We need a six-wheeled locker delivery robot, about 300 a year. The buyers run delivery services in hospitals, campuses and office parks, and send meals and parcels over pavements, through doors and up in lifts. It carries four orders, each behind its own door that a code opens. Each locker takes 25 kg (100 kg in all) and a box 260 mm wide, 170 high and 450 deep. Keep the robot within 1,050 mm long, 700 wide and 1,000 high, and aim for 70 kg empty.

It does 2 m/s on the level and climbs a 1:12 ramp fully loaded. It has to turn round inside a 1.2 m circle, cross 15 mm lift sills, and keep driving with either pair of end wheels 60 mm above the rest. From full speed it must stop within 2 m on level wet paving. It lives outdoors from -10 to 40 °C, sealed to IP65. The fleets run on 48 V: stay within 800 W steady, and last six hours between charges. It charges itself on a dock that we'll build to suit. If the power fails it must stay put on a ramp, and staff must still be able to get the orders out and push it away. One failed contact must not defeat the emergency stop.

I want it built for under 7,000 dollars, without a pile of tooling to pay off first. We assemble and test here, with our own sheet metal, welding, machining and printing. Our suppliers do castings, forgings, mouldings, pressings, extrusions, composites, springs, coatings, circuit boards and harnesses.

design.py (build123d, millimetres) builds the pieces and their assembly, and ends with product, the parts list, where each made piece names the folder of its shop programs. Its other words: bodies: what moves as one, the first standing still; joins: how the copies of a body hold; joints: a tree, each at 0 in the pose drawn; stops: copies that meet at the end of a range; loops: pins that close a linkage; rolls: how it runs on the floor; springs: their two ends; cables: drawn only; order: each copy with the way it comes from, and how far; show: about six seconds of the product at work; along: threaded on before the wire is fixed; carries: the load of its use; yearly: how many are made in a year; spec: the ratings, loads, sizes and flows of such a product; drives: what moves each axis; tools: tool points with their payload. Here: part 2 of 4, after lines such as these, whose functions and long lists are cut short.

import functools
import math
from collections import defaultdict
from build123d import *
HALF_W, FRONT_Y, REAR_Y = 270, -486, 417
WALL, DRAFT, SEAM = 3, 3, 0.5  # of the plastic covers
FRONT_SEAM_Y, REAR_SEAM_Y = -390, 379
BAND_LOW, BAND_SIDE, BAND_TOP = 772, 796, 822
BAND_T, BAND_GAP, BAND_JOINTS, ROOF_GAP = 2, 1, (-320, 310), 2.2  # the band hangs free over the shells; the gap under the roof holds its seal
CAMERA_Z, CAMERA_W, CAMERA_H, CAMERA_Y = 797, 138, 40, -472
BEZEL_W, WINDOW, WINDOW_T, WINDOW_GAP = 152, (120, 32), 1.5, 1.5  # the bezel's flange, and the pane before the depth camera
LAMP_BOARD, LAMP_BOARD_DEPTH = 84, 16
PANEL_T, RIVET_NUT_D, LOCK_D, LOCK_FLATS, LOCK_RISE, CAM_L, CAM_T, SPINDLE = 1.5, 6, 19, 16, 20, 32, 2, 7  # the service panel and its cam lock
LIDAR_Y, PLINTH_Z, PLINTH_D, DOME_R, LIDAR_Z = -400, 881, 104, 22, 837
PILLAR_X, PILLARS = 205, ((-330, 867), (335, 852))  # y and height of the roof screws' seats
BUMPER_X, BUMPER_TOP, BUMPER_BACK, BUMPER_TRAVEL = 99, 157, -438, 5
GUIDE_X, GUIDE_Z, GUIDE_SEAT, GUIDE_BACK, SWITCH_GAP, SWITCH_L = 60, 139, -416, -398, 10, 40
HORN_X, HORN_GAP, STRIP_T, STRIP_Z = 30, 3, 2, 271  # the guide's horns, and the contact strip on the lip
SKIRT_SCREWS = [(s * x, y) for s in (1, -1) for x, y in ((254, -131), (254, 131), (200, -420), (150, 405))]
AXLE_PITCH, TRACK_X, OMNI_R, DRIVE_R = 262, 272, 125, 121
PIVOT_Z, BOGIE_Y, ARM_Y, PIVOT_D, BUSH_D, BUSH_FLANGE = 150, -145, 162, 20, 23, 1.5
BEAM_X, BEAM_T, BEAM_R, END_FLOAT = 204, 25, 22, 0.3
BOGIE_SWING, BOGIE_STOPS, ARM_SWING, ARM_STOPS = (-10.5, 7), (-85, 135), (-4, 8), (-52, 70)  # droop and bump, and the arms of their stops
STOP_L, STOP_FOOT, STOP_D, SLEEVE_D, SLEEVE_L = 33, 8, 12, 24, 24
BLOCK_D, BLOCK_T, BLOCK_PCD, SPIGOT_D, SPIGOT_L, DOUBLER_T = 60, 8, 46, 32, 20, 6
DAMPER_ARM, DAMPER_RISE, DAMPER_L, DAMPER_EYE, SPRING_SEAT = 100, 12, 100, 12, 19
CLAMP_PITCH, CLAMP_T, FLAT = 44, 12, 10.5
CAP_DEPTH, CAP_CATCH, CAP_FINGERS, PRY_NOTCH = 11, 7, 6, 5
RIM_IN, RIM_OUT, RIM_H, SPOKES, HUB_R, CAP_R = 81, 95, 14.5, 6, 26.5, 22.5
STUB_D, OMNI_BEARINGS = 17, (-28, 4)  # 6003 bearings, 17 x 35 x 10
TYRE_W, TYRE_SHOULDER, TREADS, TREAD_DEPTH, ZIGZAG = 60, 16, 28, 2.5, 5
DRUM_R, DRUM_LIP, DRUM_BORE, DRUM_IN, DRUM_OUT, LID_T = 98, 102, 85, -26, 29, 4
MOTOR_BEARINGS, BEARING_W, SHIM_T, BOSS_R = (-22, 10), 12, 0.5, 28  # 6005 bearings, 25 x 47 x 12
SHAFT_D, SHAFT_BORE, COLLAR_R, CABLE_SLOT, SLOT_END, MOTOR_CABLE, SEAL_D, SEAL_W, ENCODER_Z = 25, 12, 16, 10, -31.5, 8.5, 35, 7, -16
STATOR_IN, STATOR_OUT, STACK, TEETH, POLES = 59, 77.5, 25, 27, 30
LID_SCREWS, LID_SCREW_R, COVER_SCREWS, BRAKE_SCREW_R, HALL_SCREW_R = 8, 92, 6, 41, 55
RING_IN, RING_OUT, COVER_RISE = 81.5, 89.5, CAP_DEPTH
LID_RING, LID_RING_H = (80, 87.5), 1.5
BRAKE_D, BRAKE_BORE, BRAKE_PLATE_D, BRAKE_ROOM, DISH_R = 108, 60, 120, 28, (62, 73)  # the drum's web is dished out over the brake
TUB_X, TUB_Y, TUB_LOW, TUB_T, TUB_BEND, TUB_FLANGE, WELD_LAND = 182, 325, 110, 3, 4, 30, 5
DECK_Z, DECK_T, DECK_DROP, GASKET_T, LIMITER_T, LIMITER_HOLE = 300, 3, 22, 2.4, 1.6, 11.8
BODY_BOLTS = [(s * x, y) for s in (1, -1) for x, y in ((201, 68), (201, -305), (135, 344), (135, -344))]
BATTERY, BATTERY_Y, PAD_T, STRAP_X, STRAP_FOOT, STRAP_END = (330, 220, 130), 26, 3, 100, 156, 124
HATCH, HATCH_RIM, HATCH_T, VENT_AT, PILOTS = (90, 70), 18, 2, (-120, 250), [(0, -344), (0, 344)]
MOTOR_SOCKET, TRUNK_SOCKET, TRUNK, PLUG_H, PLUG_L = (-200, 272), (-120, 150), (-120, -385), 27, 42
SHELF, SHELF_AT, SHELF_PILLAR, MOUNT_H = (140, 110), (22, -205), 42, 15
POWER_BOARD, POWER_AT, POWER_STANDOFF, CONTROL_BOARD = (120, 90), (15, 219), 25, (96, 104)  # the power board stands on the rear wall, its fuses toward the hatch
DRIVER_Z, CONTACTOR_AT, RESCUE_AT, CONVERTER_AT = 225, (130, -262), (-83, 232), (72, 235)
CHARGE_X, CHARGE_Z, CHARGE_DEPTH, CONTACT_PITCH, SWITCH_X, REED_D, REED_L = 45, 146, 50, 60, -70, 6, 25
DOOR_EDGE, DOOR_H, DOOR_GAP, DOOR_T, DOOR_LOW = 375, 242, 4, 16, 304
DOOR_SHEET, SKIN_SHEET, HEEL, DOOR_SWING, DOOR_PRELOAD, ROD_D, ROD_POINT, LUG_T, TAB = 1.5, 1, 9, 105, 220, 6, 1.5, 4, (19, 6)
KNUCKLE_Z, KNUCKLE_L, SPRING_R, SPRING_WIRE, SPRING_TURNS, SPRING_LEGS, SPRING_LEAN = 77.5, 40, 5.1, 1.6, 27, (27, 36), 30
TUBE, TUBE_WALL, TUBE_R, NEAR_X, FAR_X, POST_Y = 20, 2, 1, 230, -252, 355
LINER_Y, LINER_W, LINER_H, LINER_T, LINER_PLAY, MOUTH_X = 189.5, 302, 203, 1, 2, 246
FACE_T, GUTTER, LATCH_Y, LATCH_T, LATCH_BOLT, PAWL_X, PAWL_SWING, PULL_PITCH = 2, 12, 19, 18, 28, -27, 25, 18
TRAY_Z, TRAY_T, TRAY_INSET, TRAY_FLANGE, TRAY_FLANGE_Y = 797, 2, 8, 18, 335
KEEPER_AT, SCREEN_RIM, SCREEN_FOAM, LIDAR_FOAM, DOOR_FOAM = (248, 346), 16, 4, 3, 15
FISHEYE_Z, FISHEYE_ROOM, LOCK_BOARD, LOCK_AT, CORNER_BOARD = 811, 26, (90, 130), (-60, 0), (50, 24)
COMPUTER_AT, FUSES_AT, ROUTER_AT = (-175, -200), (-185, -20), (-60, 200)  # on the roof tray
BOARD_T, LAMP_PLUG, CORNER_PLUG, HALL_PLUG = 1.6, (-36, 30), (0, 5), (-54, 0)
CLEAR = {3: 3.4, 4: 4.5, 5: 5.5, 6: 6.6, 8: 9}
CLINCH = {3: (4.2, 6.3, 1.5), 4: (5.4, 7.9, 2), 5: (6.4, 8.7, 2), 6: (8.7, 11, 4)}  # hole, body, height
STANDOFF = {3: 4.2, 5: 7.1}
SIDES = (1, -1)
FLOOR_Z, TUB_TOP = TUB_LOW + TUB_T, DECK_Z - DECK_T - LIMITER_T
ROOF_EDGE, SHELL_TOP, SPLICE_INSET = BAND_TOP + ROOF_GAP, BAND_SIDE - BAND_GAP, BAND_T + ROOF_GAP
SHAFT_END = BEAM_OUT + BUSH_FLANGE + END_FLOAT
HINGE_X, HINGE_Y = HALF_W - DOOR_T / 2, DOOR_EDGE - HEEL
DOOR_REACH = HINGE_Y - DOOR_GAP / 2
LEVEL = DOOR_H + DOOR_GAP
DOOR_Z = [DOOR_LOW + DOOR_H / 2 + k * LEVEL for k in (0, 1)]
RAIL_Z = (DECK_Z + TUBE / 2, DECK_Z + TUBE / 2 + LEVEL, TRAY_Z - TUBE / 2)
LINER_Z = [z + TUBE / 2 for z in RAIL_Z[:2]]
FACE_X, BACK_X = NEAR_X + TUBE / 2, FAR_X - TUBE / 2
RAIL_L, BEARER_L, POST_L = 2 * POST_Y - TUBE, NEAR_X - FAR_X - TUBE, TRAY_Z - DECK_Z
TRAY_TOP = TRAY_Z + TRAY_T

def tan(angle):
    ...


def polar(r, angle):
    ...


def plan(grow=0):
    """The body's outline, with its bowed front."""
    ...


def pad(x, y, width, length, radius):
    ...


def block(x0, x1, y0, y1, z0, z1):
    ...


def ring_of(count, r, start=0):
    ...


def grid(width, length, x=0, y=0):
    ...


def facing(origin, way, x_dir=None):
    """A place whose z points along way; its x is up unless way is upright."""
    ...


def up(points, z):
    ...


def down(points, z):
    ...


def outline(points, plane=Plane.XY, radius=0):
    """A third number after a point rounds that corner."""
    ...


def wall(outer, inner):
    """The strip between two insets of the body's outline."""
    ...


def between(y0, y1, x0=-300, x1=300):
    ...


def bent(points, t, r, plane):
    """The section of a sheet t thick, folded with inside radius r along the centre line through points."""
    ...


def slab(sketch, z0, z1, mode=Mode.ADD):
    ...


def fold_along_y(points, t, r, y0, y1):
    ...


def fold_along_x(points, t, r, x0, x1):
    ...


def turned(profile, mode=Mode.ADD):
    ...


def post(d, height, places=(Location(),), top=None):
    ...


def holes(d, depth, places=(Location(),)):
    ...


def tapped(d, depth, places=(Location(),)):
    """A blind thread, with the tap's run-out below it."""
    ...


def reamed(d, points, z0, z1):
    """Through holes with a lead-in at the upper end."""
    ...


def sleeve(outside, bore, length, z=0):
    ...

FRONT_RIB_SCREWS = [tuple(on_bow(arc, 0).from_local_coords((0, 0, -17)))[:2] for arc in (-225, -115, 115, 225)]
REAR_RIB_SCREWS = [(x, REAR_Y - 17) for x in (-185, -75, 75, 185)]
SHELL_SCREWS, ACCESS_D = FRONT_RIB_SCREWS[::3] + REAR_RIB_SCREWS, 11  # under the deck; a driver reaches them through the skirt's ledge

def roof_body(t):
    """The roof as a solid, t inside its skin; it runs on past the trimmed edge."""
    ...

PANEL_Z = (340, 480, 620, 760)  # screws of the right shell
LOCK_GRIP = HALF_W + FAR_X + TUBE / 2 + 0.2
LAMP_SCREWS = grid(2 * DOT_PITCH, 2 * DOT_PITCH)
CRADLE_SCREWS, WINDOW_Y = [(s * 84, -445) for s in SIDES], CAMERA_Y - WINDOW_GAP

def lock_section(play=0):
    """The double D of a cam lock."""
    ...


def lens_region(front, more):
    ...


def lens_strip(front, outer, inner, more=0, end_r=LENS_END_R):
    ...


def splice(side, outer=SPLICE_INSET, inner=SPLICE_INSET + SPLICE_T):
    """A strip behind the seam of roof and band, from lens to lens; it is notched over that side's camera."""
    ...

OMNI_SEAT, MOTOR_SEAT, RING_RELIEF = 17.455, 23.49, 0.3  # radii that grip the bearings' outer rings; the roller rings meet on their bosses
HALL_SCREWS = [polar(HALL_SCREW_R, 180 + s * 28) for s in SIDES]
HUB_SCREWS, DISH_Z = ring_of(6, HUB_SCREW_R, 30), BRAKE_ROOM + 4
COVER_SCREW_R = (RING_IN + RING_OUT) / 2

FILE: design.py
def make_motor_drum():
    web, seat, (flat, foot) = DRUM_OUT - 4, MOTOR_BEARINGS[1], DISH_R
    with BuildPart() as drum:
        turned([(0, DRUM_OUT - 0.8), (18.7, DRUM_OUT - 0.8), (19, DRUM_OUT), (CAP_R + 2, DRUM_OUT), (CAP_R + 2, DISH_Z), (flat, DISH_Z), (foot, DRUM_OUT),
                (DRUM_LIP - 0.5, DRUM_OUT), (DRUM_LIP, DRUM_OUT - 0.5), (DRUM_LIP, -DRUM_IN), (DRUM_R, -DRUM_IN), (DRUM_R, DRUM_IN + 1), (DRUM_R - 1, DRUM_IN), (DRUM_BORE + 1, DRUM_IN), (DRUM_BORE, DRUM_IN + 2),
                (DRUM_BORE, STACK / 2), (DRUM_BORE - 4, STACK / 2), (DRUM_BORE - 4.6, web, 2), (foot - 2, web), (flat, BRAKE_ROOM - 1.2), (flat, BRAKE_ROOM), (BOSS_R, BRAKE_ROOM), (BOSS_R, seat), (24, seat), (MOTOR_SEAT, seat + 0.5),
                (MOTOR_SEAT, seat + BEARING_W), (19, seat + BEARING_W), (18.9, web - 0.8), (0, web - 0.8)])
        tapped(4, 10, down(ring_of(LID_SCREWS, LID_SCREW_R), DRUM_IN))
        tapped(3, 7, up(ring_of(COVER_SCREWS, COVER_SCREW_R), DRUM_OUT))
        holes(CLEAR[3], DISH_Z - BRAKE_ROOM, up(HUB_SCREWS, DISH_Z))
    return drum.part


def make_motor_lid():
    face, seat, top, spigot = DRUM_IN - LID_T, MOTOR_BEARINGS[0] - SHIM_T, MOTOR_BEARINGS[0] + BEARING_W, DRUM_BORE - 0.03
    ring = [(LID_RING[0], face), (LID_RING[0] + 1, face - LID_RING_H), (LID_RING[1] - 1, face - LID_RING_H), (LID_RING[1], face)]
    with BuildPart() as lid:
        turned([(SEAL_D / 2 + 0.5, face), *ring, (DRUM_LIP - 1, face), (DRUM_LIP, face + 1), (DRUM_LIP, DRUM_IN), (spigot, DRUM_IN), (spigot, DRUM_IN + 2.3), (DRUM_BORE - 1.5, DRUM_IN + 2.3), (DRUM_BORE - 1.5, DRUM_IN + 5),
                (spigot, DRUM_IN + 5), (spigot, DRUM_IN + 6.5), (spigot - 0.5, DRUM_IN + 7), (DRUM_BORE - 4, DRUM_IN + 7), (DRUM_BORE - 4.3, DRUM_IN, 2), (BOSS_R + 1.6, DRUM_IN, 2), (BOSS_R + 1.3, ENCODER_Z), (BOSS_R, ENCODER_Z), (BOSS_R, top),
                (24, top), (MOTOR_SEAT, top - 0.5), (MOTOR_SEAT, seat), (SEAL_D / 2, seat), (SEAL_D / 2, face + 0.5)])
        holes(CLEAR[4], LID_T, down(ring_of(LID_SCREWS, LID_SCREW_R), face))
    return lid.part


def make_tyre():
    with BuildPart() as carcass:
        with BuildSketch(Plane.XZ) as section:
            half = [(DRUM_R, -DRUM_IN), (DRUM_LIP + 0.5, -DRUM_IN), (DRUM_LIP + 1.5, TYRE_W / 2), (DRIVE_R - 1, TYRE_W / 2 - 1)]
            Polygon(*half, (DRIVE_R, 0), *[(r, -z) for r, z in half[::-1]], align=None)
            fillet([v for v in section.vertices() if abs(v.X - DRIVE_R + 1) < 0.01], TYRE_SHOULDER - 2)
        revolve(axis=Axis.Z)
    with BuildPart() as groove:  # runs from the crown over the shoulder
        depth = TREAD_DEPTH
        extrude(outline([(DRIVE_R - depth, 3), (DRIVE_R + 5, 3), (DRIVE_R + 5, 35), (DRIVE_R - 12, 35), (DRIVE_R - 11, TYRE_W / 2 - 3), (DRIVE_R - depth - 3, TYRE_W / 2 - 7), (DRIVE_R - depth - 0.5, TYRE_W / 2 - 14)], Plane.XZ), 12, both=True)
        extrude(outline([(-2.2, 3), (-0.8, 3), (2.2, 11), (2.8, 35), (-2.8, 35)], Plane.YZ), DRIVE_R + 5, dir=(1, 0, 0), mode=Mode.INTERSECT)
        reach = math.pi * DRIVE_R / TREADS / 2  # a zigzag along the crown joins it to the next one of the other side
        link = outline([(-reach, ZIGZAG - 1.2), (-reach, ZIGZAG + 1.2), (reach, 1.2 - ZIGZAG), (reach, -1.2 - ZIGZAG)], Plane.YZ.offset(DRIVE_R - depth / 2))
        extrude(link.rotate(Axis.Z, 90 / TREADS), 5, dir=(*polar(1, 90 / TREADS), 0))
    with BuildPart() as tyre:
        add(carcass.part)
        with PolarLocations(0, TREADS):
            add([groove.part, groove.part.mirror(Plane.XY).rotate(Axis.Z, 180 / TREADS)], mode=Mode.SUBTRACT)
    return tyre.part


def make_wheel_cover():
    """A shallow cone with a collar round the cap; its screws lie in a groove, under the trim ring."""
    top = COVER_RISE
    with BuildPart() as cover:
        turned([(DRUM_LIP, 0), (DRUM_LIP - 0.1, 2), (DRUM_LIP - 4, 3.6), (RING_OUT + 0.4, 4), (RING_OUT + 0.3, 2), (RING_IN - 0.3, 2), (RING_IN - 0.4, 4), (CAP_R + 3.6, top - 1), (CAP_R + 3.4, top), (CAP_R + 0.6, top), (CAP_R + 0.1, top - 0.5),
                (CAP_R, top - CAP_CATCH), (CAP_R + 1.9, top - CAP_CATCH), (CAP_R + 2.1, top - 3.2), (RING_IN - 4, 2), (RING_IN - 3.6, 0)])
        with Locations(*up(ring_of(COVER_SCREWS, COVER_SCREW_R), 2)):
            CounterSinkHole(CLEAR[3] / 2, 3.36, 3, 90)
    return cover.part


def make_trim_ring():
    return sleeve(2 * RING_OUT, 2 * RING_IN, 2)


def make_hall_board():
    with BuildPart() as board:
        with BuildSketch():
            Circle(STATOR_OUT + 2.5)
            Circle(HALL_SCREW_R - 6, mode=Mode.SUBTRACT)
            Polygon((0, 0), polar(120, 143), polar(120, 217), align=None, mode=Mode.INTERSECT)
        extrude(amount=BOARD_T)
        holes(3.2, BOARD_T, up(HALL_SCREWS, BOARD_T))
    return board.part


# ---------------------------------------------------------------- suspension
# Each bogie's pivot lies near its middle, and its coil-over is stiffer than the rear arm's: so the payload goes to the drive wheels, which brake.
# They keep 57% of the weight empty and 45% fully loaded, and stay down with either pair of corner wheels on a 70 mm step.
FRONT_AXLE = (-AXLE_PITCH - BOGIE_Y, OMNI_R - PIVOT_Z)
DRIVE_AXLE = (-BOGIE_Y, DRIVE_R - PIVOT_Z)
REAR_AXLE = (AXLE_PITCH - ARM_Y, OMNI_R - PIVOT_Z)
DAMPER_PIN = (DAMPER_ARM, DAMPER_RISE)
CLAMP_SCREWS = [facing((DRIVE_AXLE[0] + s * CLAMP_PITCH / 2, DRIVE_AXLE[1] - FLAT + 0.5, 0), (0, -1, 0)) for s in SIDES]
BLOCK_SCREWS = ring_of(3, BLOCK_PCD / 2, 60)
SET_SCREW = facing((SPIGOT_D / 2, 0, 5.5 - SPIGOT_L), (1, 0, 0))
FORK_FLOOR, FORK_REACH, ARM_RUN_OUT = DAMPER_RISE - 12, 16, 14


def stop_height(arm, swing):
    """Of a stop pin that stands arm from its pivot: the beam's upper edge meets the sleeve at that swing."""
    return PIVOT_Z + (BEAM_R + SLEEVE_D / 2) / math.cos(math.radians(swing)) + arm * tan(swing)


STOPS = [(y + arm, stop_height(arm, swing)) for y, arms, swings in ((BOGIE_Y, BOGIE_STOPS, BOGIE_SWING), (ARM_Y, ARM_STOPS, ARM_SWING)) for arm, swing in zip(arms, swings)]
DAMPER_TOPS = [(y + DAMPER_ARM, PIVOT_Z + DAMPER_RISE + DAMPER_L) for y in (BOGIE_Y, ARM_Y)]


def bogie_outline():
    (fx, fy), (dx, dy) = FRONT_AXLE, DRIVE_AXLE
    seat, end = dy - FLAT + 0.5, CLAMP_PITCH / 2 + 10
    with BuildSketch() as shape:
        Polygon((fx - 17, fy - 17), (fx + 20, fy - 17), (-15, -BEAM_R), (dx - end - 35, -BEAM_R), (dx - end - 7, seat), (dx + end, seat), (dx + end, dy + 20), (BOGIE_STOPS[1] + 14, BEAM_R), (fx - 17, BEAM_R), align=None)
        fillet([v for v in shape.vertices() if v.X < dx + 20], 8)
        fillet(shape.vertices().group_by(Axis.X)[-1], 2)
        with Locations((dx, dy - 10)):
            SlotCenterToCenter(20, SHAFT_D + 0.04, rotation=90, mode=Mode.SUBTRACT)
        with Locations((48, 0), (-46, -2), (-98, 2)):
            SlotOverall(44, 20, mode=Mode.SUBTRACT)
    return shape.sketch


def damper_fork(run_out):
    """A pocket in the upper edge for a damper's eye, and the holes for its pin."""
    reamed(8, [DAMPER_PIN], -BEAM_T / 2, BEAM_T / 2)
    pocket = pad(DAMPER_ARM + run_out / 2, 0, 2 * FORK_REACH + run_out, DAMPER_EYE + 0.6, 5)
    extrude(Plane.XZ.offset(-FORK_FLOOR) * pocket, 40, dir=(0, 1, 0), mode=Mode.SUBTRACT)


def make_bogie_beam():
    with BuildPart() as beam:
        extrude(bogie_outline(), BEAM_T / 2, both=True)
        reamed(BUSH_D, [(0, 0)], -BEAM_T / 2, BEAM_T / 2)
        reamed(STUB_D, [FRONT_AXLE], -BEAM_T / 2, BEAM_T / 2)
        damper_fork(0)
        tapped(8, 18, CLAMP_SCREWS)
    return beam.part


def arm_outline():
    x, y = REAR_AXLE
    return outline([(ARM_STOPS[0] - 18, BEAM_R), (ARM_STOPS[0] - 18, 2), (-18, -BEAM_R), (35, -BEAM_R), (x - 20, y - 17), (x + 17, y - 17), (x + 17, BEAM_R)], radius=7)


def make_rear_arm():
    with BuildPart() as arm:
        extrude(arm_outline(), BEAM_T / 2, both=True)
        reamed(BUSH_D, [(0, 0)], -BEAM_T / 2, BEAM_T / 2)
        reamed(STUB_D, [REAR_AXLE], -BEAM_T / 2, BEAM_T / 2)
        damper_fork(ARM_RUN_OUT)
    return arm.part


def make_motor_clamp():
    with BuildPart() as clamp:
        Box(BEAM_T, CLAMP_PITCH + 20, CLAMP_T, align=(Align.CENTER, Align.CENTER, Align.MIN))
        holes(CLEAR[8], CLAMP_T, up([(0, s * CLAMP_PITCH / 2) for s in SIDES], CLAMP_T))
    return clamp.part


def make_pivot_block():
    """It is welded into the tub's side. Each pair is then bored in line, and faced to 0.05 of the width over both."""
    r, spigot = PIVOT_D / 2, SPIGOT_D / 2
    with BuildPart() as part:
        turned([(r + 0.5, BLOCK_T), (BLOCK_D / 2, BLOCK_T), (BLOCK_D / 2, 0), (spigot, 0), (spigot, 1 - SPIGOT_L), (spigot - 1, -SPIGOT_L), (r, -SPIGOT_L), (r, BLOCK_T - 0.5)])
        holes(6, BLOCK_T, up(BLOCK_SCREWS, BLOCK_T))
        holes(5, spigot - r + 1, [SET_SCREW])
    return part.part


def make_wall_doubler():
    """Inside each side of the tub, it ties the stop pins and the dampers' studs to the pivot blocks; x runs to the rear, y up."""
    (first, level), (second, _), (third, lowest), (fourth, _) = STOPS
    (front_stud, stud_z), (rear_stud, _) = DAMPER_TOPS
    low, under, over = PIVOT_Z - 31, lowest - 14, level + 14
    with BuildPart() as doubler:
        extrude(outline([(first - 15, over), (first - 15, level - 14), (BOGIE_Y - 24, low), (BOGIE_Y + 24, low), (BOGIE_Y + 60, under), (third - 18, under), (ARM_Y - 24, low), (ARM_Y + 24, low),
                         (fourth + 20, under), (rear_stud + 15, stud_z - 12), (rear_stud + 15, stud_z + 14), (rear_stud - 15, stud_z + 14), (fourth - 22, over),
                         (second + 5, over), (front_stud + 15, stud_z + 14), (front_stud - 15, stud_z + 14), (front_stud - 35, over)], radius=8), DOUBLER_T, dir=(0, 0, 1))
        for y, length in ((BOGIE_Y, 110), (ARM_Y + 6, 76), (BATTERY_Y + 10, 56)):
            slab(pad(y, (under + over) / 2, length, 18, 8.9), 0, DOUBLER_T, Mode.SUBTRACT)
        holes(SPIGOT_D + 0.3, DOUBLER_T, up([(y, PIVOT_Z) for y in (BOGIE_Y, ARM_Y)], DOUBLER_T))
        holes(CLEAR[6], DOUBLER_T, up([(y + v, PIVOT_Z + u) for y in (BOGIE_Y, ARM_Y) for u, v in BLOCK_SCREWS] + STOPS + DAMPER_TOPS, DOUBLER_T))
    return doubler.part


def make_cross_shaft():
    r = PIVOT_D / 2 - 0.02
    with BuildPart() as shaft:
        turned([(0, -SHAFT_END), (r - 0.8, -SHAFT_END), (r, 0.8 - SHAFT_END), (r, SHAFT_END - 0.8), (r - 0.8, SHAFT_END), (0, SHAFT_END)])
        tapped(6, 14, up([(0, 0)], SHAFT_END) + down([(0, 0)], -SHAFT_END))
    return shaft.part


def make_end_cap():
    with BuildPart() as cap:
        turned([(3.3, 0), (15, 0), (15, 4), (14, 5), (6.72, 5), (3.3, 1.58)])
    return cap.part


def make_stop_pin():  # its foot ends short of the beams, and lies below the sleeve's surface
    r = STOP_D / 2
    with BuildPart() as pin:
        turned([(0, 0), (10, 0), (10, STOP_FOOT), (r, STOP_FOOT), (r, STOP_L - 1), (r - 1, STOP_L), (0, STOP_L)])
        tapped(6, 11, down([(0, 0)], 0))
    return pin.part


def make_stop_sleeve():  # 90 Shore A
    return sleeve(SLEEVE_D, STOP_D, SLEEVE_L)


def make_damper_stud():
    neck = BEAM_X - TUB_X - DAMPER_EYE / 2 - 0.2
    end = neck + DAMPER_EYE + 0.4
    with BuildPart() as stud:
        turned([(0, 0), (10, 0), (10, neck - 4), (6, neck), (3.97, neck), (3.97, end - 0.4), (3.57, end), (0, end)])
        tapped(6, 11, down([(0, 0)], 0))
        tapped(4, 8, up([(0, 0)], end))
    return stud.part


# ---------------------------------------------------------------- tub and deck
POST_STUDS, STRAP_SCREWS = grid(2 * STRAP_X, 2 * STRAP_FOOT, 0, BATTERY_Y), grid(2 * STRAP_X, 2 * STRAP_END, 0, BATTERY_Y)
BATTERY_TOP = FLOOR_Z + PAD_T + BATTERY[2]
SHELF_MOUNTS = grid(SHELF[0] - 20, SHELF[1] - 36)
SHELF_Z = FLOOR_Z + SHELF_PILLAR + MOUNT_H
DRIVER_HOLES, CONTACTOR_HOLES, RESCUE_HOLES, CONVERTER_HOLES = grid(130, 70), [(0, 28), (0, -28)], [(50, 0), (-50, 0)], grid(90, 50)
FLOOR_SCREWS = [(x + u, y + v) for (x, y), spots in ((CONTACTOR_AT, CONTACTOR_HOLES), (RESCUE_AT, RESCUE_HOLES), (CONVERTER_AT, CONVERTER_HOLES), (SHELF_AT, SHELF_MOUNTS)) for u, v in spots]
DRIVER_SCREWS = [facing((u, -TUB_Y, DRIVER_Z + v), (0, -1, 0)) for u, v in DRIVER_HOLES]
CHARGE_PLACE = facing((CHARGE_X, TUB_Y, CHARGE_Z), (0, 1, 0), (1, 0, 0))
CONTACTS, CHARGE_SCREWS = [(s * CONTACT_PITCH / 2, 0) for s in SIDES], [(52, 0), (-52, 0)]
LUG_SEAT, CONTACT_SLEEVE = -10.7, 9  # screw and nut clamp contact, brass sleeve and lug, with no plastic between them
REED_PLACE = CHARGE_PLACE * Pos(0, 0, CHARGE_DEPTH - 1 - REED_L)
SWITCH_PLACE, VENT_PLACE = (facing((x, TUB_Y, z), (0, 1, 0)) for x, z in ((SWITCH_X, CHARGE_Z), VENT_AT))
HATCH_PLACE, POWER_PLACE = (facing((POWER_AT[0], TUB_Y, POWER_AT[1]), (0, s, 0), (1, 0, 0)) for s in SIDES)
RAIL_BOLTS = (-300, -80, 80, 300)
FRAME_BOLTS = [(x, y) for x in (NEAR_X, FAR_X) for y in RAIL_BOLTS]
TRUNK_PLACE = facing((TRUNK_SOCKET[0], -TUB_Y, TRUNK_SOCKET[1]), (0, -1, 0))
MOTOR_PLACES = {s: facing((s * TUB_X, *MOTOR_SOCKET), (s, 0, 0), (0, 1, 0)) for s in SIDES}
HORN_STOPS = [facing((s * HORN_X, -TUB_Y, GUIDE_Z), (0, -1, 0)) for s in SIDES]
HATCH_STUDS = grid(HATCH[0] + HATCH_RIM, 40)


def on_tub(s, y, z):
    return facing((s * TUB_X, y, z), (s, 0, 0))


def board_holes(size, at=(0, 0)):
    return grid(size[0] - 10, size[1] - 10, *at)


def make_tub():
    """Floor and sides, in one folded sheet; the two ends and the flange are welded to it all round."""
    t, x, low, top = TUB_T, TUB_X - TUB_T / 2, TUB_LOW + TUB_T / 2, TUB_TOP - TUB_T
    pivots = [on_tub(s, y, PIVOT_Z) for s in SIDES for y in (BOGIE_Y, ARM_Y)]
    with BuildPart() as tub:
        fold_along_y([(-x, top), (-x, low), (x, low), (x, top)], t, TUB_BEND, -TUB_Y - WELD_LAND, TUB_Y + WELD_LAND)
        holes(SPIGOT_D + 0.3, t, pivots)
        holes(CLEAR[6], t, [at * Pos(u, v) for at in pivots for u, v in BLOCK_SCREWS] + [on_tub(s, y, z) for s in SIDES for y, z in STOPS + DAMPER_TOPS])
        holes(22.3, t, MOTOR_PLACES.values())
        holes(5, t, up(POST_STUDS, FLOOR_Z))
        holes(CLEAR[4], t, up(FLOOR_SCREWS, FLOOR_Z))
    return tub.part


def tub_end(s):
    x, top = TUB_X - TUB_T, TUB_TOP - TUB_T
    extrude(outline([(-x, top), (-x, FLOOR_Z, TUB_BEND), (x, FLOOR_Z, TUB_BEND), (x, top)], Plane.XZ.offset(-s * TUB_Y)), TUB_T, dir=(0, -s, 0))


def make_tub_front():
    with BuildPart() as end:
        tub_end(-1)
        holes(CLEAR[4], TUB_T, DRIVER_SCREWS)
        holes(CLEAR[6], TUB_T, HORN_STOPS)
        holes(22.3, TUB_T, [TRUNK_PLACE])
    return end.part


def make_tub_rear():
    with BuildPart() as end:
        tub_end(1)
        holes(CLEAR[4], TUB_T, [CHARGE_PLACE * Pos(u, v) for u, v in CHARGE_SCREWS])
        holes(14.4, TUB_T, [CHARGE_PLACE * Pos(u, v) for u, v in CONTACTS])
        holes(11.4, TUB_T, [CHARGE_PLACE])
        holes(22.3, TUB_T, [SWITCH_PLACE, VENT_PLACE])
        extrude(HATCH_PLACE * pad(0, 0, *HATCH, 10), TUB_T, dir=(0, -1, 0), mode=Mode.SUBTRACT)
        holes(5, TUB_T, [HATCH_PLACE * Pos(u, v) for u, v in HATCH_STUDS])
        holes(STANDOFF[3], TUB_T, [HATCH_PLACE * Pos(u, v) for u, v in board_holes(POWER_BOARD)])
    return end.part


def make_tub_flange():
    """The deck's pilot pins find its hole and its slot."""
    with BuildPart() as flange:
        slab(pad(0, 0, 2 * (TUB_X + TUB_FLANGE), 2 * (TUB_Y + TUB_FLANGE), 25) - pad(0, 0, 2 * (TUB_X - TUB_T), 2 * (TUB_Y - TUB_T), 2), TUB_TOP - TUB_T, TUB_TOP)
        holes(CLEAR[6], TUB_T, up(BODY_BOLTS, TUB_TOP))
        holes(6.3, TUB_T, up(PILOTS[:1], TUB_TOP))
        slab(pad(*PILOTS[1], 6.3, 9, 3.1), TUB_TOP - TUB_T, TUB_TOP, Mode.SUBTRACT)
    return flange.part


def make_battery_pad():
    with BuildPart() as part:
        slab(pad(0, 0, BATTERY[0] - 10, BATTERY[1] - 10, 10), 0, PAD_T)
    return part.part


def make_battery_post():
    """Its foot passes under a cross shaft; it stays in the tub when the battery is lifted out."""
    y, top = BATTERY[1] / 2 + 1.5, BATTERY_TOP - FLOOR_Z
    with BuildPart() as upright:
        fold_along_x([(STRAP_FOOT + 10, 1), (y, 1), (y, top - 1), (STRAP_END + 9, top - 1)], 2, 2, -15, 15)
        holes(CLEAR[5], 2, [Pos(0, STRAP_FOOT, 2)])
        holes(CLINCH[5][0], 2, [Pos(0, STRAP_END, top)])
    return upright.part


def make_battery_strap():
    with BuildPart() as strap:
        slab(pad(0, 0, 30, 2 * (STRAP_END + 9), 5), 0, 2)
        holes(CLEAR[5], 2, up([(0, s * STRAP_END) for s in SIDES], 2))
    return strap.part


def make_electronics_shelf():
    x = SHELF[0] / 2 + 4
    with BuildPart() as shelf:
        fold_along_y([(-x, 14), (-x, 1), (x, 1), (x, 14)], 2, 2, -SHELF[1] / 2, SHELF[1] / 2)
        holes(CLEAR[4], 2, up(SHELF_MOUNTS, 2))
        holes(STANDOFF[3], 2, up(board_holes(CONTROL_BOARD), 2))
    return shelf.part

def make_charging_block():
    """An insulator whose sleeves take the contacts' screws, and the lead of the dock switch between them, through the tub's wall."""
    with BuildPart() as part:
        slab(pad(0, 0, 120, 34, 6), 0, CHARGE_DEPTH + 2)
        slab(pad(0, 0, 114, 28, 3), 0, CHARGE_DEPTH - 3, Mode.SUBTRACT)
        post(14, CHARGE_DEPTH - LUG_SEAT - 0.4, up(CONTACTS, LUG_SEAT + 0.4))
        post(11, CHARGE_DEPTH, up(CHARGE_SCREWS, 0))
        post(11, CHARGE_DEPTH + 2 * TUB_T, [Pos(0, 0, -2 * TUB_T)])
        add([block(-58, 58, -1.5, 1.5, 0, CHARGE_DEPTH), *[block(u - 1.5, u + 1.5, -15, 15, 0, CHARGE_DEPTH) for u, _ in [(0, 0), *CHARGE_SCREWS]]])  # ribs
        holes(REED_D + 0.4, CHARGE_DEPTH + 2 * TUB_T, [Pos(0, 0, CHARGE_DEPTH - 1)])
        for u, v in CONTACTS:
            slab(pad(u, v, 44.4, 24.4, 3.2), CHARGE_DEPTH, CHARGE_DEPTH + 2, Mode.SUBTRACT)
        holes(CONTACT_SLEEVE + 0.4, CHARGE_DEPTH - LUG_SEAT, up(CONTACTS, CHARGE_DEPTH))
        holes(3.3, 16, down(CHARGE_SCREWS, 0))
    return part.part


def make_charging_contact():
    with BuildPart() as contact:
        slab(pad(0, 0, 44, 24, 3), 0, 4)
        with Locations((0, 0, 4)):
            CounterSinkHole(CLEAR[5] / 2, 5.6, 4, 90)
    return contact.part


def make_contact_sleeve():
    return sleeve(CONTACT_SLEEVE, 6, CHARGE_DEPTH - LUG_SEAT)


def make_deck():
    """It closes the tub. For the battery, the body is lifted off whole: eight bolts and the trunk's plug."""
    x, z, flat = HALF_W - WALL - DECK_T / 2, DECK_Z - DECK_T / 2, HALF_W - WALL - DECK_T - TUB_BEND
    with BuildPart() as deck:
        slab(plan(-WALL - 1) & between(-520, 450, -flat, flat), DECK_Z - DECK_T, DECK_Z)
        fold_along_y([(-x, DECK_Z - DECK_DROP), (-x, z), (x, z), (x, DECK_Z - DECK_DROP)], DECK_T, TUB_BEND, FRONT_SEAM_Y, REAR_SEAM_Y)
        for s in SIDES:  # bend reliefs
            for y in (FRONT_SEAM_Y - 2, REAR_SEAM_Y + 2):
                slab(pad(s * (flat + 5), y, 16, 4, 1.5), DECK_Z - DECK_T, DECK_Z, Mode.SUBTRACT)
        holes(CLINCH[6][0], DECK_T, up(BODY_BOLTS + FRAME_BOLTS, DECK_Z))
        holes(STANDOFF[5], DECK_T, up(SKIRT_SCREWS, DECK_Z))
        holes(CLEAR[4], DECK_T, up(SHELL_SCREWS, DECK_Z))
        holes(6.5, DECK_T, up(PILOTS, DECK_Z))
        holes(28, DECK_T, up([TRUNK], DECK_Z))
    return deck.part


def make_deck_gasket():
    """Closed-cell foam, drawn free; it grips the washers that set its squeeze."""
    with BuildPart() as gasket:
        slab(pad(0, 0, 2 * (TUB_X + TUB_FLANGE), 2 * (TUB_Y + TUB_FLANGE), 25) - pad(0, 0, 2 * TUB_X, 2 * TUB_Y, 5), DECK_Z - DECK_T - GASKET_T, DECK_Z - DECK_T)
        holes(LIMITER_HOLE, GASKET_T, up(BODY_BOLTS + PILOTS, DECK_Z - DECK_T))
    return gasket.part


def make_hatch():
    """Over the three fuses, in the tub's rear wall above the main switch. It is reached through the skirt's notch; its gasket also covers the board's standoffs."""
    with BuildPart() as hatch:
        slab(pad(0, 0, HATCH[0] + 2 * HATCH_RIM, HATCH[1] + 2 * HATCH_RIM, 8), 0, HATCH_T)
        holes(6, HATCH_T, up(HATCH_STUDS, HATCH_T))
    return hatch.part


def make_hatch_gasket():  # drawn free, like the deck's
    with BuildPart() as gasket:
        slab(pad(0, 0, HATCH[0] + 2 * HATCH_RIM, HATCH[1] + 2 * HATCH_RIM, 8) - pad(0, 0, *HATCH, 10), -GASKET_T, 0)
        holes(LIMITER_HOLE, GASKET_T, up(HATCH_STUDS, 0))
    return gasket.part


# ---------------------------------------------------------------- locker frame
TRAY_SCREWS = (-280, -130, 130, 280)
LINER_SCREWS, UV_X, UV_L, UV_LEAD_X, UV_CABLE = (-100, 100), -20, 300, -215, 2.5
SPRING_HOLE_Y = HINGE_Y - 8
SPRING_RISE, SPRING_START, SPRING_END = SPRING_TURNS * (SPRING_WIRE + 0.2), 270 - SPRING_LEAN, -1.1
SPRING_WOUND = 360 * SPRING_TURNS + SPRING_END - SPRING_START


def tube(length, drilled=()):
    """Square tube along y; drilled lists (diameter, depth, places)."""
    with BuildPart() as part:
        with BuildSketch(Plane.XZ):
            RectangleRounded(TUBE, TUBE, TUBE_R)
            Rectangle(TUBE - 2 * TUBE_WALL, TUBE - 2 * TUBE_WALL, mode=Mode.SUBTRACT)
        extrude(amount=length / 2, both=True)
        for d, depth, places in drilled:
            holes(d, depth, places)
    return part.part


def on_tube(way, along, aside=0):
    """Places on one face of a tube."""
    return [facing(Vector(way) * TUBE / 2 + Vector(0, y, aside), way) for y in along]


POST_MID = (DECK_Z + TRAY_Z) / 2
BOLT_HOLES = [(11, 4, on_tube((0, 0, 1), RAIL_BOLTS)), (CLEAR[6], 4, on_tube((0, 0, -1), RAIL_BOLTS))]
PANEL_HOLE = [(RIVET_NUT_D, 4, on_tube((-1, 0, 0), [0]))]
TAB_HOLES = [(3.4, 4, on_tube((-1, 0, 0), [s * LINER_Y + y for s in SIDES for y in LINER_SCREWS]))]
TUBES = {  # length and holes
    "sill rail": (RAIL_L, BOLT_HOLES),
    "far sill rail": (RAIL_L, BOLT_HOLES + TAB_HOLES + PANEL_HOLE),
    "middle rail": (RAIL_L, []),
    "far middle rail": (RAIL_L, TAB_HOLES),
    "top rail": (RAIL_L, [(3.4, 4, on_tube((0, 0, 1), TRAY_SCREWS))] + PANEL_HOLE),
    "bearer": (BEARER_L, []),
    "front hinge post": (POST_L, [(4, 4, on_tube((1, 0, 0), [z - POST_MID - SPRING_RISE / 2 for z in DOOR_Z], SPRING_HOLE_Y - POST_Y))]),
    "rear hinge post": (POST_L, [(4, 4, on_tube((1, 0, 0), [z - POST_MID + SPRING_RISE / 2 for z in DOOR_Z], POST_Y - SPRING_HOLE_Y))]),
    "far post": (POST_L, [(RIVET_NUT_D, 4, on_tube((-1, 0, 0), [z - POST_MID for z in PANEL_Z]))]),
    **{name: (b - a - TUBE, [(CLEAR[4], TUBE, on_tube((0, 0, 1), [z + s * LATCH_BOLT - (a + b) / 2 for s in SIDES]))])
       for name, z, a, b in zip(("lower mullion", "upper mullion"), DOOR_Z, RAIL_Z, RAIL_Z[1:])},
}


def make_sill_rail():
    return tube(*TUBES["sill rail"])


def make_far_sill_rail():
    return tube(*TUBES["far sill rail"])


def make_middle_rail():
    return tube(*TUBES["middle rail"])


def make_far_middle_rail():
    return tube(*TUBES["far middle rail"])


def make_top_rail():
    return tube(*TUBES["top rail"])


def make_bearer():
    return tube(*TUBES["bearer"])


def make_front_hinge_post():
    return tube(*TUBES["front hinge post"])


def make_rear_hinge_post():
    return tube(*TUBES["rear hinge post"])


def make_far_post():
    return tube(*TUBES["far post"])


def make_lower_mullion():
    return tube(*TUBES["lower mullion"])


def make_upper_mullion():
    return tube(*TUBES["upper mullion"])


def make_jamb_angle():
    with BuildPart() as angle:
        slab(outline([(0, 0), (10, 0), (10, 2), (2, 2), (2, 10), (0, 10)]), 0, 2 * LEVEL + LUG_T)
    return angle.part


def make_hinge_lug():
    """About the hinge rod; it is welded round three sides of the post, and carries the jamb."""
    face, side, jamb = FACE_X - HINGE_X, HINGE_Y - POST_Y - TUBE / 2, HINGE_Y + FRONT_SEAM_Y + 2
    back = face - TUBE - 0.3
    with BuildPart() as lug:
        slab(outline([(back - 8, side + TUBE), (back, side + TUBE), (back, side), (face, side), (face, 7), (6.5, 7, 2), (6.5, -8), (3, -12), (3, jamb), (-7, jamb), (-14, jamb + 4), (back, jamb + 4), (back - 8, -8)]), -LUG_T / 2, LUG_T / 2)
        holes(ROD_D + 0.3, LUG_T, [Pos(0, 0, LUG_T / 2)])
    return lug.part


def make_face_plate():
    """Its folded edges are the doors' gutters and stops."""
    y, x = HINGE_Y - HEEL - FACE_T / 2, FACE_X + FACE_T / 2
    with BuildPart() as plate:
        slab(bent([(FACE_X + GUTTER, -y), (x, -y), (x, y), (FACE_X + GUTTER, y)], FACE_T, 2, Plane.XY), DECK_Z + 1, TRAY_Z - 1)
        with BuildSketch(Plane.YZ.offset(FACE_X)):
            with Locations(*[(s * LINER_Y, z + LINER_H / 2) for s in SIDES for z in LINER_Z]):
                Rectangle(LINER_W + 2 * LINER_PLAY, LINER_H + 2 * LINER_PLAY)
            with Locations(*[(s * (LATCH_Y - 1), z) for s in SIDES for z in DOOR_Z]):
                RectangleRounded(18, 8, 2)
        extrude(amount=FACE_T, mode=Mode.SUBTRACT)
    return plate.part


def make_liner_trough():
    t, y = LINER_T, (LINER_W - LINER_T) / 2
    with BuildPart() as trough:
        fold_along_x([(-y, LINER_H - 2 * t), (-y, t / 2), (y, t / 2), (y, LINER_H - 2 * t)], t, t, BACK_X + 2, MOUTH_X)
        fold_along_y([(0, t / 2), (BACK_X - t / 2, t / 2), (BACK_X - t / 2, -18)], t, t, 2 * t - LINER_W / 2, LINER_W / 2 - 2 * t)
        holes(CLEAR[4], t, [facing((BACK_X - t, y, -TUBE / 2), (-1, 0, 0)) for y in LINER_SCREWS])
    return trough.part


def make_liner_hood():
    t, y, z = LINER_T, (LINER_W + LINER_T) / 2, LINER_H - LINER_T / 2
    with BuildPart() as hood:
        fold_along_y([(MOUTH_X, z), (BACK_X + 2 + t / 2, z), (BACK_X + 2 + t / 2, t)], t, t, 2 * t - LINER_W / 2, LINER_W / 2 - 2 * t)
        fold_along_x([(-y, z - 14), (-y, z), (y, z), (y, z - 14)], t, t, BACK_X + 6, FACE_X - 4)
        holes(7, t, [Pos(UV_LEAD_X, 0, LINER_H)])
    return hood.part


# ---------------------------------------------------------------- door: about its hinge rod, +x outward, +y toward the latch
STRIKER_Y, STRIKER_SCREWS, PAN_START = HINGE_Y - LATCH_Y, (-13, -27), 12


def make_door_pan():
    t, x, z, y = DOOR_SHEET, (DOOR_T - DOOR_SHEET) / 2, (DOOR_H - DOOR_SHEET) / 2, DOOR_REACH - DOOR_SHEET / 2
    with BuildPart() as pan:
        fold_along_y([(-DOOR_T / 2, -z), (x, -z), (x, z), (-DOOR_T / 2, z)], t, t, -HEEL, DOOR_REACH - 2 * t)
        slab(bent([(x, 0), (x, y), (-DOOR_T / 2, y)], t, t, Plane.XY), 2 * t - DOOR_H / 2, DOOR_H / 2 - 2 * t)
        for s in SIDES:  # the flanges stop short of the hinge
            add(block(-DOOR_T, DOOR_T, -HEEL, PAN_START, s * (DOOR_H / 2 - 2 * t), s * DOOR_H), mode=Mode.SUBTRACT)
    return pan.part


def make_door_skin():
    t, x, lip = SKIN_SHEET, (SKIN_SHEET - DOOR_T) / 2, 3
    z, y = DOOR_H / 2 - DOOR_SHEET - t / 2, DOOR_REACH - DOOR_SHEET - t / 2
    with BuildPart() as skin:
        fold_along_y([(lip, -z), (x, -z), (x, z), (lip, z)], t, t, PAN_START + 2 * t, y - 1.5 * t)
        slab(bent([(x, 50), (x, y), (lip, y)], t, t, Plane.XY), 1.5 * t - z, z - 1.5 * t)
        slab(bent([(x, 50), (x, PAN_START - 1.5), (lip, PAN_START - 1.5)], t, t, Plane.XY), 2 - KNUCKLE_Z, KNUCKLE_Z - 2)
        holes(CLEAR[4], t, [facing((-DOOR_T / 2, STRIKER_Y, z), (-1, 0, 0)) for z in STRIKER_SCREWS])
    return skin.part


def knuckle_section():
    """It fills the door between pan and skin; the tab meets the gutter when the door is open."""
    tab = [tuple(Vector(x, y).rotate(Axis.Z, DOOR_SWING))[:2] for x, y in ((-TAB[0], HEEL - TAB[1]), (-TAB[0], HEEL), (-4, HEEL))]
    inside, back = DOOR_T / 2 - DOOR_SHEET, SKIN_SHEET - DOOR_T / 2
    return [(inside, 42), (inside, -6), (2, -7.5), *tab, (back, 0), (back, 42)], [(inside - 2.5, 9), (inside - 2.5, 39.5), (back + 2.5, 39.5), (back + 2.5, 9)]


def make_hinge_knuckle():
    outer, void = knuckle_section()
    with BuildPart() as knuckle:
        slab(outline(outer) - outline(void), 0, KNUCKLE_L)
        holes(8, KNUCKLE_L, [Pos(0, 0, KNUCKLE_L)])
    return knuckle.part


def make_door_bush():
    collar = (LEVEL - LUG_T) / 2 - 0.3 - KNUCKLE_Z - KNUCKLE_L
    with BuildPart() as bush:
        turned([(ROD_D / 2 + 0.1, -10), (3.7, -10), (4.02, -9.4), (4.02, 0), (6, 0), (6, collar), (ROD_D / 2 + 0.1, collar)])
    return bush.part


def make_hinge_rod():  # its chamfered ends find lugs, bushes and springs that lie up to 1.5 off
    with BuildPart() as rod:
        post(ROD_D, TRAY_TOP - DECK_Z - 0.5)
        chamfer(rod.edges().filter_by(GeomType.CIRCLE), ROD_POINT)
    return rod.part


def make_striker_block():  # it fills the door behind the striker
    with BuildPart() as part:
        add(block(SKIN_SHEET - DOOR_T / 2, DOOR_T / 2 - DOOR_SHEET, -10, 10, -20, 20))
        holes(4, DOOR_T, [facing((DOOR_T / 2, 0, z - sum(STRIKER_SCREWS) / 2), (1, 0, 0)) for z in STRIKER_SCREWS])
    return part.part


def make_striker():
    with BuildPart() as striker:
        fold_along_y([(-1, STRIKER_SCREWS[1] - 7), (-1, 0), (FACE_X - 19 - HALF_W + DOOR_T, 0)], 2, 3, -6, 6)
        slab(pad(FACE_X - 10.2 - HALF_W + DOOR_T, 0, 8, 6, 1), -1, 1, Mode.SUBTRACT)
        holes(CLEAR[4], 2, [facing((0, 0, z), (1, 0, 0)) for z in STRIKER_SCREWS])
    return striker.part


def spring_ends():
    """The tip of the fixed leg, where it meets the coil, and the same two of the door's leg."""
    start = Vector(*polar(SPRING_R, SPRING_START), -SPRING_RISE / 2)
    end = Vector(*polar(SPRING_R, SPRING_END), SPRING_RISE / 2)
    return start + Vector(*polar(SPRING_LEGS[0], SPRING_START - 90)), start, end + Vector(*polar(SPRING_LEGS[1], SPRING_END + 90)), end


def make_door_spring():  # 0.40 N m with the door shut, 0.27 open
    fixed, start, free, end = spring_ends()
    with BuildPart() as spring:
        with BuildLine() as coil:
            add(Edge.make_helix(SPRING_RISE * 360 / SPRING_WOUND, SPRING_RISE, SPRING_R, (0, 0, start.Z)).rotate(Axis.Z, SPRING_START))
        with BuildSketch(Plane(start, z_dir=coil.line % 0)):
            Circle(SPRING_WIRE / 2)
        sweep(is_frenet=True)
        for tip, root in ((fixed, start), (free, end)):
            way = (tip - root).normalized()
            post(SPRING_WIRE - 0.1, (tip - root).length + 0.3, [facing(root - way * 0.3, tuple(way))])
    return spring.part


# ---------------------------------------------------------------- roof tray
LIDAR_FEET, LIDAR_HOLES = grid(100, 44, 0, LIDAR_Y), grid(36, 48)
COMPUTER_HOLES, FUSES_HOLES, ROUTER_HOLES = grid(60, 150), [(0, 35), (0, -35)], [(0, 35), (0, -35)]
UNIT_SCREWS = [(x + u, y + v) for (x, y), spots in ((COMPUTER_AT, COMPUTER_HOLES), (FUSES_AT, FUSES_HOLES), (ROUTER_AT, ROUTER_HOLES)) for u, v in spots]
CORNER_BOARDS = [Pos(s * x, y) * Rot(0, 0, s * turn) for x, y, turn in ((222, -395, 40), (234, 381, 135)) for s in SIDES]
CORNER_HOLES = [(s * (CORNER_BOARD[0] / 2 - 5), 4) for s in SIDES]
CORNER_FEET = [tuple((at * Pos(u, v)).position)[:2] for at in CORNER_BOARDS for u, v in CORNER_HOLES]
KEEPER_SCREWS = [(KEEPER_AT[0], s * KEEPER_AT[1]) for s in SIDES]
KEEPER_REACH = Vector(HINGE_X, HINGE_Y) - Vector(KEEPER_AT)
TRAY_WAYS = [TRUNK, (30, 0), (-60, 366)]
TRAY_WINDOWS = [(55, -205, 270, 190), (120, 220, 150, 170), (135, 12, 120, 186), (-170, 180, 90, 230)]  # x, y, width, length


def make_roof_tray():
    """Its flanges stand inside the cap with room to grow, and are parted at the fisheye cameras."""
    t, x, y, z, top = TRAY_T, HALF_W - TRAY_INSET - TRAY_T / 2, REAR_Y - TRAY_INSET - TRAY_T / 2, TRAY_Z + TRAY_T / 2, TRAY_Z + TRAY_FLANGE
    with BuildPart() as tray:
        slab(plan(-TRAY_INSET - 2 * t), TRAY_Z, TRAY_TOP)
        for s in SIDES:
            fold_along_y([(-x, top), (-x, z), (x, z), (x, top)], t, t, *sorted((s * TRAY_FLANGE_Y, s * FISHEYE_ROOM / 2)))
            fold_along_x([(0, z), (y, z), (y, top)], t, t, *sorted((s * 190, s * FISHEYE_ROOM / 2)))
        slab(pad(0, CAMERA_Y - 10, 156, 2 * 46, 5), TRAY_Z, TRAY_TOP, Mode.SUBTRACT)
        for window in TRAY_WINDOWS:
            slab(pad(*window, 20), TRAY_Z, TRAY_TOP, Mode.SUBTRACT)
        holes(CLEAR[4], t, up([(x, y) for x in (NEAR_X, FAR_X) for y in TRAY_SCREWS] + FRONT_RIB_SCREWS + REAR_RIB_SCREWS + UNIT_SCREWS, TRAY_TOP))
        holes(CLINCH[4][0], t, up(CRADLE_SCREWS + LIDAR_FEET + KEEPER_SCREWS, TRAY_TOP))
        holes(CLINCH[5][0], t, up([(s * PILLAR_X, y) for s in SIDES for y, _ in PILLARS], TRAY_TOP))
        holes(STANDOFF[3], t, up(CORNER_FEET + board_holes(LOCK_BOARD, LOCK_AT), TRAY_TOP))
        holes(28, t, up(TRAY_WAYS, TRAY_TOP))
    return tray.part


def make_rod_keeper():
    """It lies over the end of a hinge rod."""
    length = round(KEEPER_REACH.length) + 7
    with BuildPart() as keeper:
        slab(pad(0, length / 2 - 6, 10, length, 4), 0, 2)
        holes(CLEAR[4], 2, [Pos(0, 0, 2)])
    return keeper.part


def make_lidar_bracket():
    low, top = TRAY_TOP + 1, LIDAR_Z - 1
    with BuildPart() as bracket:
        fold_along_y([(-58, low), (-36, low), (-36, top), (36, top), (36, low), (58, low)], 2, 2, LIDAR_Y - 32, LIDAR_Y + 32)
        holes(CLEAR[4], 2, up(LIDAR_FEET, TRAY_TOP + 2))
        holes(CLEAR[3], 2, up([(u, LIDAR_Y + v) for u, v in LIDAR_HOLES], LIDAR_Z))
    return bracket.part


# ---------------------------------------------------------------- circuit boards
def board(size, spots):
    with BuildPart() as part:
        slab(pad(0, 0, *size, 3), 0, BOARD_T)
        holes(3.2, BOARD_T, up(spots, BOARD_T))
    return part.part


def make_power_board():
    return board(POWER_BOARD, board_holes(POWER_BOARD))


def make_control_board():
    return board(CONTROL_BOARD, board_holes(CONTROL_BOARD))


def make_lock_board():
    return board(LOCK_BOARD, board_holes(LOCK_BOARD))


def make_headlight_board():
    return board((LAMP_BOARD, LAMP_BOARD), LAMP_SCREWS)


def make_corner_board():
    return board(CORNER_BOARD, CORNER_HOLES)


# ---------------------------------------------------------------- bought parts
def hexagon(flats, z0, z1, mode=Mode.ADD):
    slab(outline(ring_of(6, flats / math.sqrt(3))), z0, z1, mode)


def screw(kind, d, length):
    profile, top = {"cap": ([(0.8 * d + 0.2, 0), (0.8 * d + 0.2, 0.9 * d), (0.7 * d + 0.2, d)], d), "button": ([(0.9 * d + 0.1, 0), (0.85 * d, 0.22 * d), (0.4 * d, 0.55 * d)], 0.55 * d),
                    "tapping": ([(0.95 * d, 0), (0.95 * d, 0.48 * d), (0.62 * d, 0.83 * d)], 0.83 * d), "countersunk": ([(1.12 * d, 0)], 0)}[kind]
    tip = (0.1 * d, 0.8 * d) if kind == "tapping" else (0.4 * d, 0.1 * d)
    with BuildPart() as part:
        turned([(0, -length), (tip[0], -length), (d / 2, tip[1] - length), (d / 2, 0 if top else -0.62 * d), *profile, (0, top)])
        hexagon(0.6 * d, top - 0.4 * d, top, Mode.SUBTRACT)
    return part.part


def nut(d, flats, height, collar=0):
    with BuildPart() as part:
        hexagon(flats, 0, height)
        post(0.94 * flats, height + collar)
        holes(d, height + collar, [Pos(0, 0, height + collar)])
    return part.part


def stepped(bore, *steps):
    """A round part of (diameter, from z, to z) steps."""
    with BuildPart() as part:
        for d, z0, z1 in steps:
            post(d, z1 - z0, [Pos(0, 0, z0)])
        if bore:
            holes(bore, 200, [Pos(0, 0, 100)])
    return part.part


def clinch_nut(d):
    hole, body, height = CLINCH[d]
    return stepped(d, (hole, -0.9, 0), (body, 0, height))


def dowel(d, length):
    with BuildPart() as pin:
        turned([(0, 0), (0.4 * d, 0), (d / 2, 0.1 * d), (d / 2, length - 0.1 * d), (0.4 * d, length), (0, length)])
    return pin.part


def make_bumper_pin():
    length = GUIDE_BACK - BUMPER_BACK
    with BuildPart() as pin:
        add(stepped(0, (6, -11, 0), (7.98, 0, length), (13, length, length + 5.5)))
        hexagon(4, length + 2, length + 5.5, Mode.SUBTRACT)
    return pin.part


def make_damper_pin():
    """Its head lies on the arm's outer face, and its groove is the E-clip's."""
    groove = -BEAM_T - 0.3
    return stepped(0, (12, 0, 2), (7.96, groove, 0), (6, groove - 0.75, groove), (7.96, -28, groove - 0.75))


def make_e_clip():
    with BuildPart() as clip:
        add(sleeve(12, 6, 0.7))
        slab(outline([(0, -2.7), (2, -2.7), (7, -3.5), (7, 3.5), (2, 2.7), (0, 2.7)]), 0, 0.7, Mode.SUBTRACT)
    return clip.part


def make_ring_lug():
    with BuildPart() as lug:
        add(sleeve(10, 5.3, 1))
        add(block(-2.5, 2.5, -10, -4, 0, 1))
        post(5.5, 10, [facing((0, -9, 0.5), (0, -1, 0))])
    return lug.part


def make_buffer():
    with BuildPart() as buffer:
        post(16.8, 8, [Pos(0, 0, -8)], top=20)
    return buffer.part


def make_roof_seal():
    """One closed bead of elastic adhesive: it fills the seam under the roof, runs over the lenses, and beds the splices on roof and band."""
    with BuildPart() as beds:
        add([splice(side, BAND_T, SPLICE_INSET) for side in ("front", "side", "rear")])
        add(splice("side", BAND_T, SPLICE_INSET).mirror(Plane.YZ))
        add((roof_body(0) - roof_body(WALL)) & block(-300, 300, -520, 450, ROOF_EDGE, PLINTH_Z), mode=Mode.SUBTRACT)
    with BuildPart() as seal:
        add([lens_strip(front, SEAM, SPLICE_INSET, ROOF_GAP) for front in (True, False)])
        add([lens_strip(front, 0, 2 * WALL) for front in (True, False)], mode=Mode.SUBTRACT)
        mirror(about=Plane.YZ)
        lenses = [lens_region(front, 0) for front in (True, False)]
        slab(wall(SEAM, SPLICE_INSET) - lenses - [region.mirror(Plane.YZ) for region in lenses], BAND_TOP, ROOF_EDGE)
        add(beds.part)
    return seal.part


def make_camera_window():
    with BuildPart() as pane:
        with BuildSketch(Plane.XZ):
            SlotOverall(*WINDOW)
        extrude(amount=WINDOW_T)
    return pane.part


def make_panel_lock_body():
    with BuildPart() as body:
        turned([(0, 0), (11.5, 0), (11.5, 1), (10, 3), (0, 3)])
        slab(lock_section(), 1 - LOCK_GRIP, 0)
        holes(13.1, LOCK_GRIP + 3, [Pos(0, 0, 3)])
    return body.part


def make_panel_lock_barrel():
    """With its keyway, and the square that turns the cam."""
    end = 0.2 - LOCK_GRIP - CAM_T
    with BuildPart() as barrel:
        post(13, LOCK_GRIP + 3, [Pos(0, 0, -LOCK_GRIP)])
        add(block(-SPINDLE / 2, SPINDLE / 2, -SPINDLE / 2, SPINDLE / 2, end, -LOCK_GRIP))
        add(block(-4, 4, -1, 1, -3, 3), mode=Mode.SUBTRACT)
        holes(4, 8, down([(0, 0)], end))
    return barrel.part


def make_panel_lock_cam():
    with BuildPart() as cam:
        slab(pad(CAM_L / 2 - 4, 0, CAM_L + 8, 16, 7), -CAM_T, 0)
        Box(SPINDLE + 0.1, SPINDLE + 0.1, 2 * CAM_T, mode=Mode.SUBTRACT)
    return cam.part


def make_vent():
    with BuildPart() as vent:
        add(stepped(0, (22, -12, 0), (30, 6, 12)))
        hexagon(27, 0, 6)
        holes(16, 18, down([(0, 0)], -12))
    return vent.part


def pillar(length, d=5, stud=7):
    with BuildPart() as part:
        hexagon(10, 0, length)
        post(d, stud, [Pos(0, 0, -stud)])
        holes(d, 12, [Pos(0, 0, length)])
    return part.part


def unit(width, length, height, spots, fins=0, sockets=()):
    """A boxed unit on z = 0, with M4 threads in its base, fins on top and (x, y, width, length) sockets in its sides."""
    with BuildPart() as case:
        slab(pad(0, 0, width, length, 4), 0, height)
        with BuildSketch(Plane.XY.offset(height)):
            with GridLocations(width / (fins + 2), 0, max(fins, 1), 1):
                Rectangle(width / (fins + 2) * 0.6, length + 2 if fins else length / 2)
        extrude(amount=-8 if fins else -0.5, mode=Mode.SUBTRACT)
        for x, y, w, l in sockets:
            add(block(x - w / 2, x + w / 2, y - l / 2, y + l / 2, 8, 20))
        holes(4, 7, down(spots, 0))
    return case.part


def make_socket():
    """A keyed bulkhead socket, from outside through the wall at z = 0."""
    return stepped(0, (20, -18, -12), (22, -12, 0), (30, 0, 4), (18, 4, 16))


def make_plug():
    """An angled plug with its coupling ring, on a socket; its cable leaves along x."""
    with BuildPart() as plug:
        add(stepped(0, (24, 5, 18), (21, 18, PLUG_H + 10)))
        post(17, PLUG_L, [facing((0, 0, PLUG_H), (1, 0, 0))])
        holes(18, 11, down([(0, 0)], 5))
    return plug.part


def make_pilot_pin():  # its head is clinched flush into the deck, whose metal flows into a groove under it
    with BuildPart() as pin:
        turned([(0, 0), (3.25, 0), (3.25, DECK_T), (3, DECK_T), (3, 12), (1, 20), (0, 20)])
    return pin.part


def make_release_pull():
    """The hand end of a latch's release cable; it hangs under the far middle rail."""
    with BuildPart() as pull:
        add(block(-6, 14, -7, 7, -18, 0))
        post(5, 5, [facing((-6, 0, -10), (-1, 0, 0))])
        post(14, 3, [facing((-11, 0, -10), (-1, 0, 0))])
    return pull.part


def make_battery():
    width, length, height = BATTERY
    with BuildPart() as pack:
        slab(pad(0, 0, width, length, 10), 0, height)
        chamfer(pack.edges().group_by(Axis.Z)[-1], 4)
        slab(pad(0, 0, 110, 40, 15), height - 12, height, Mode.SUBTRACT)
        add(block(20, 60, -length / 2 - 16, -length / 2, 95, 115))
        add(block(20, 50, length / 2, length / 2 + 14, 95, 115))
    return pack.part


def make_contactor():
    with BuildPart() as part:
        slab(pad(0, 0, 40, 70, 10), 0, 8)
        post(40, 52)
        post(8, 62, up([(10, 0), (-10, 0)], 0))
        holes(4, 7, down(CONTACTOR_HOLES, 0))
    return part.part


def make_rubber_mount():
    with BuildPart() as mount:
        post(15, MOUNT_H)
        holes(4, 7, up([(0, 0)], MOUNT_H) + down([(0, 0)], 0))
    return mount.part


def make_main_switch():
    with BuildPart() as switch:
        slab(pad(0, 0, 44, 44, 6), -TUB_T - 36, -TUB_T)
        post(22, 15, [Pos(0, 0, -TUB_T)])
        slab(pad(0, 0, 20, 6, 2), 12, 32)
    return switch.part


def make_stop_button():
    with BuildPart() as button:
        turned([(0, -44), (10, -44), (10, -16), (11, -16), (11, 0), (15, 0), (15, 6), (9, 7), (9, 14), (20, 16), (20, 21), (13, 26), (0, 27)])
    return button.part


def make_release_key():
    with BuildPart() as switch:
        turned([(0, -44), (10, -44), (10, -16), (11, -16), (11, 0), (15, 0), (15, 6), (11, 9), (0, 9)])
        add(block(-4, 4, -1, 1, 3, 9), mode=Mode.SUBTRACT)
    return switch.part


def make_stator_core():
    with BuildPart() as core:
        with BuildSketch():
            with PolarLocations(0, TEETH):
                Polygon((STATOR_IN + 3, -3), (STATOR_OUT - 2.5, -3), (STATOR_OUT - 2.5, -7.3), (STATOR_OUT - 0.4, -7.3), (STATOR_OUT, 0), (STATOR_OUT - 0.4, 7.3), (STATOR_OUT - 2.5, 7.3), (STATOR_OUT - 2.5, 3), (STATOR_IN + 3, 3), align=None)
            Circle(STATOR_IN + 5.5)
            Circle(STATOR_IN, mode=Mode.SUBTRACT)
        extrude(amount=STACK / 2, both=True)
    return core.part
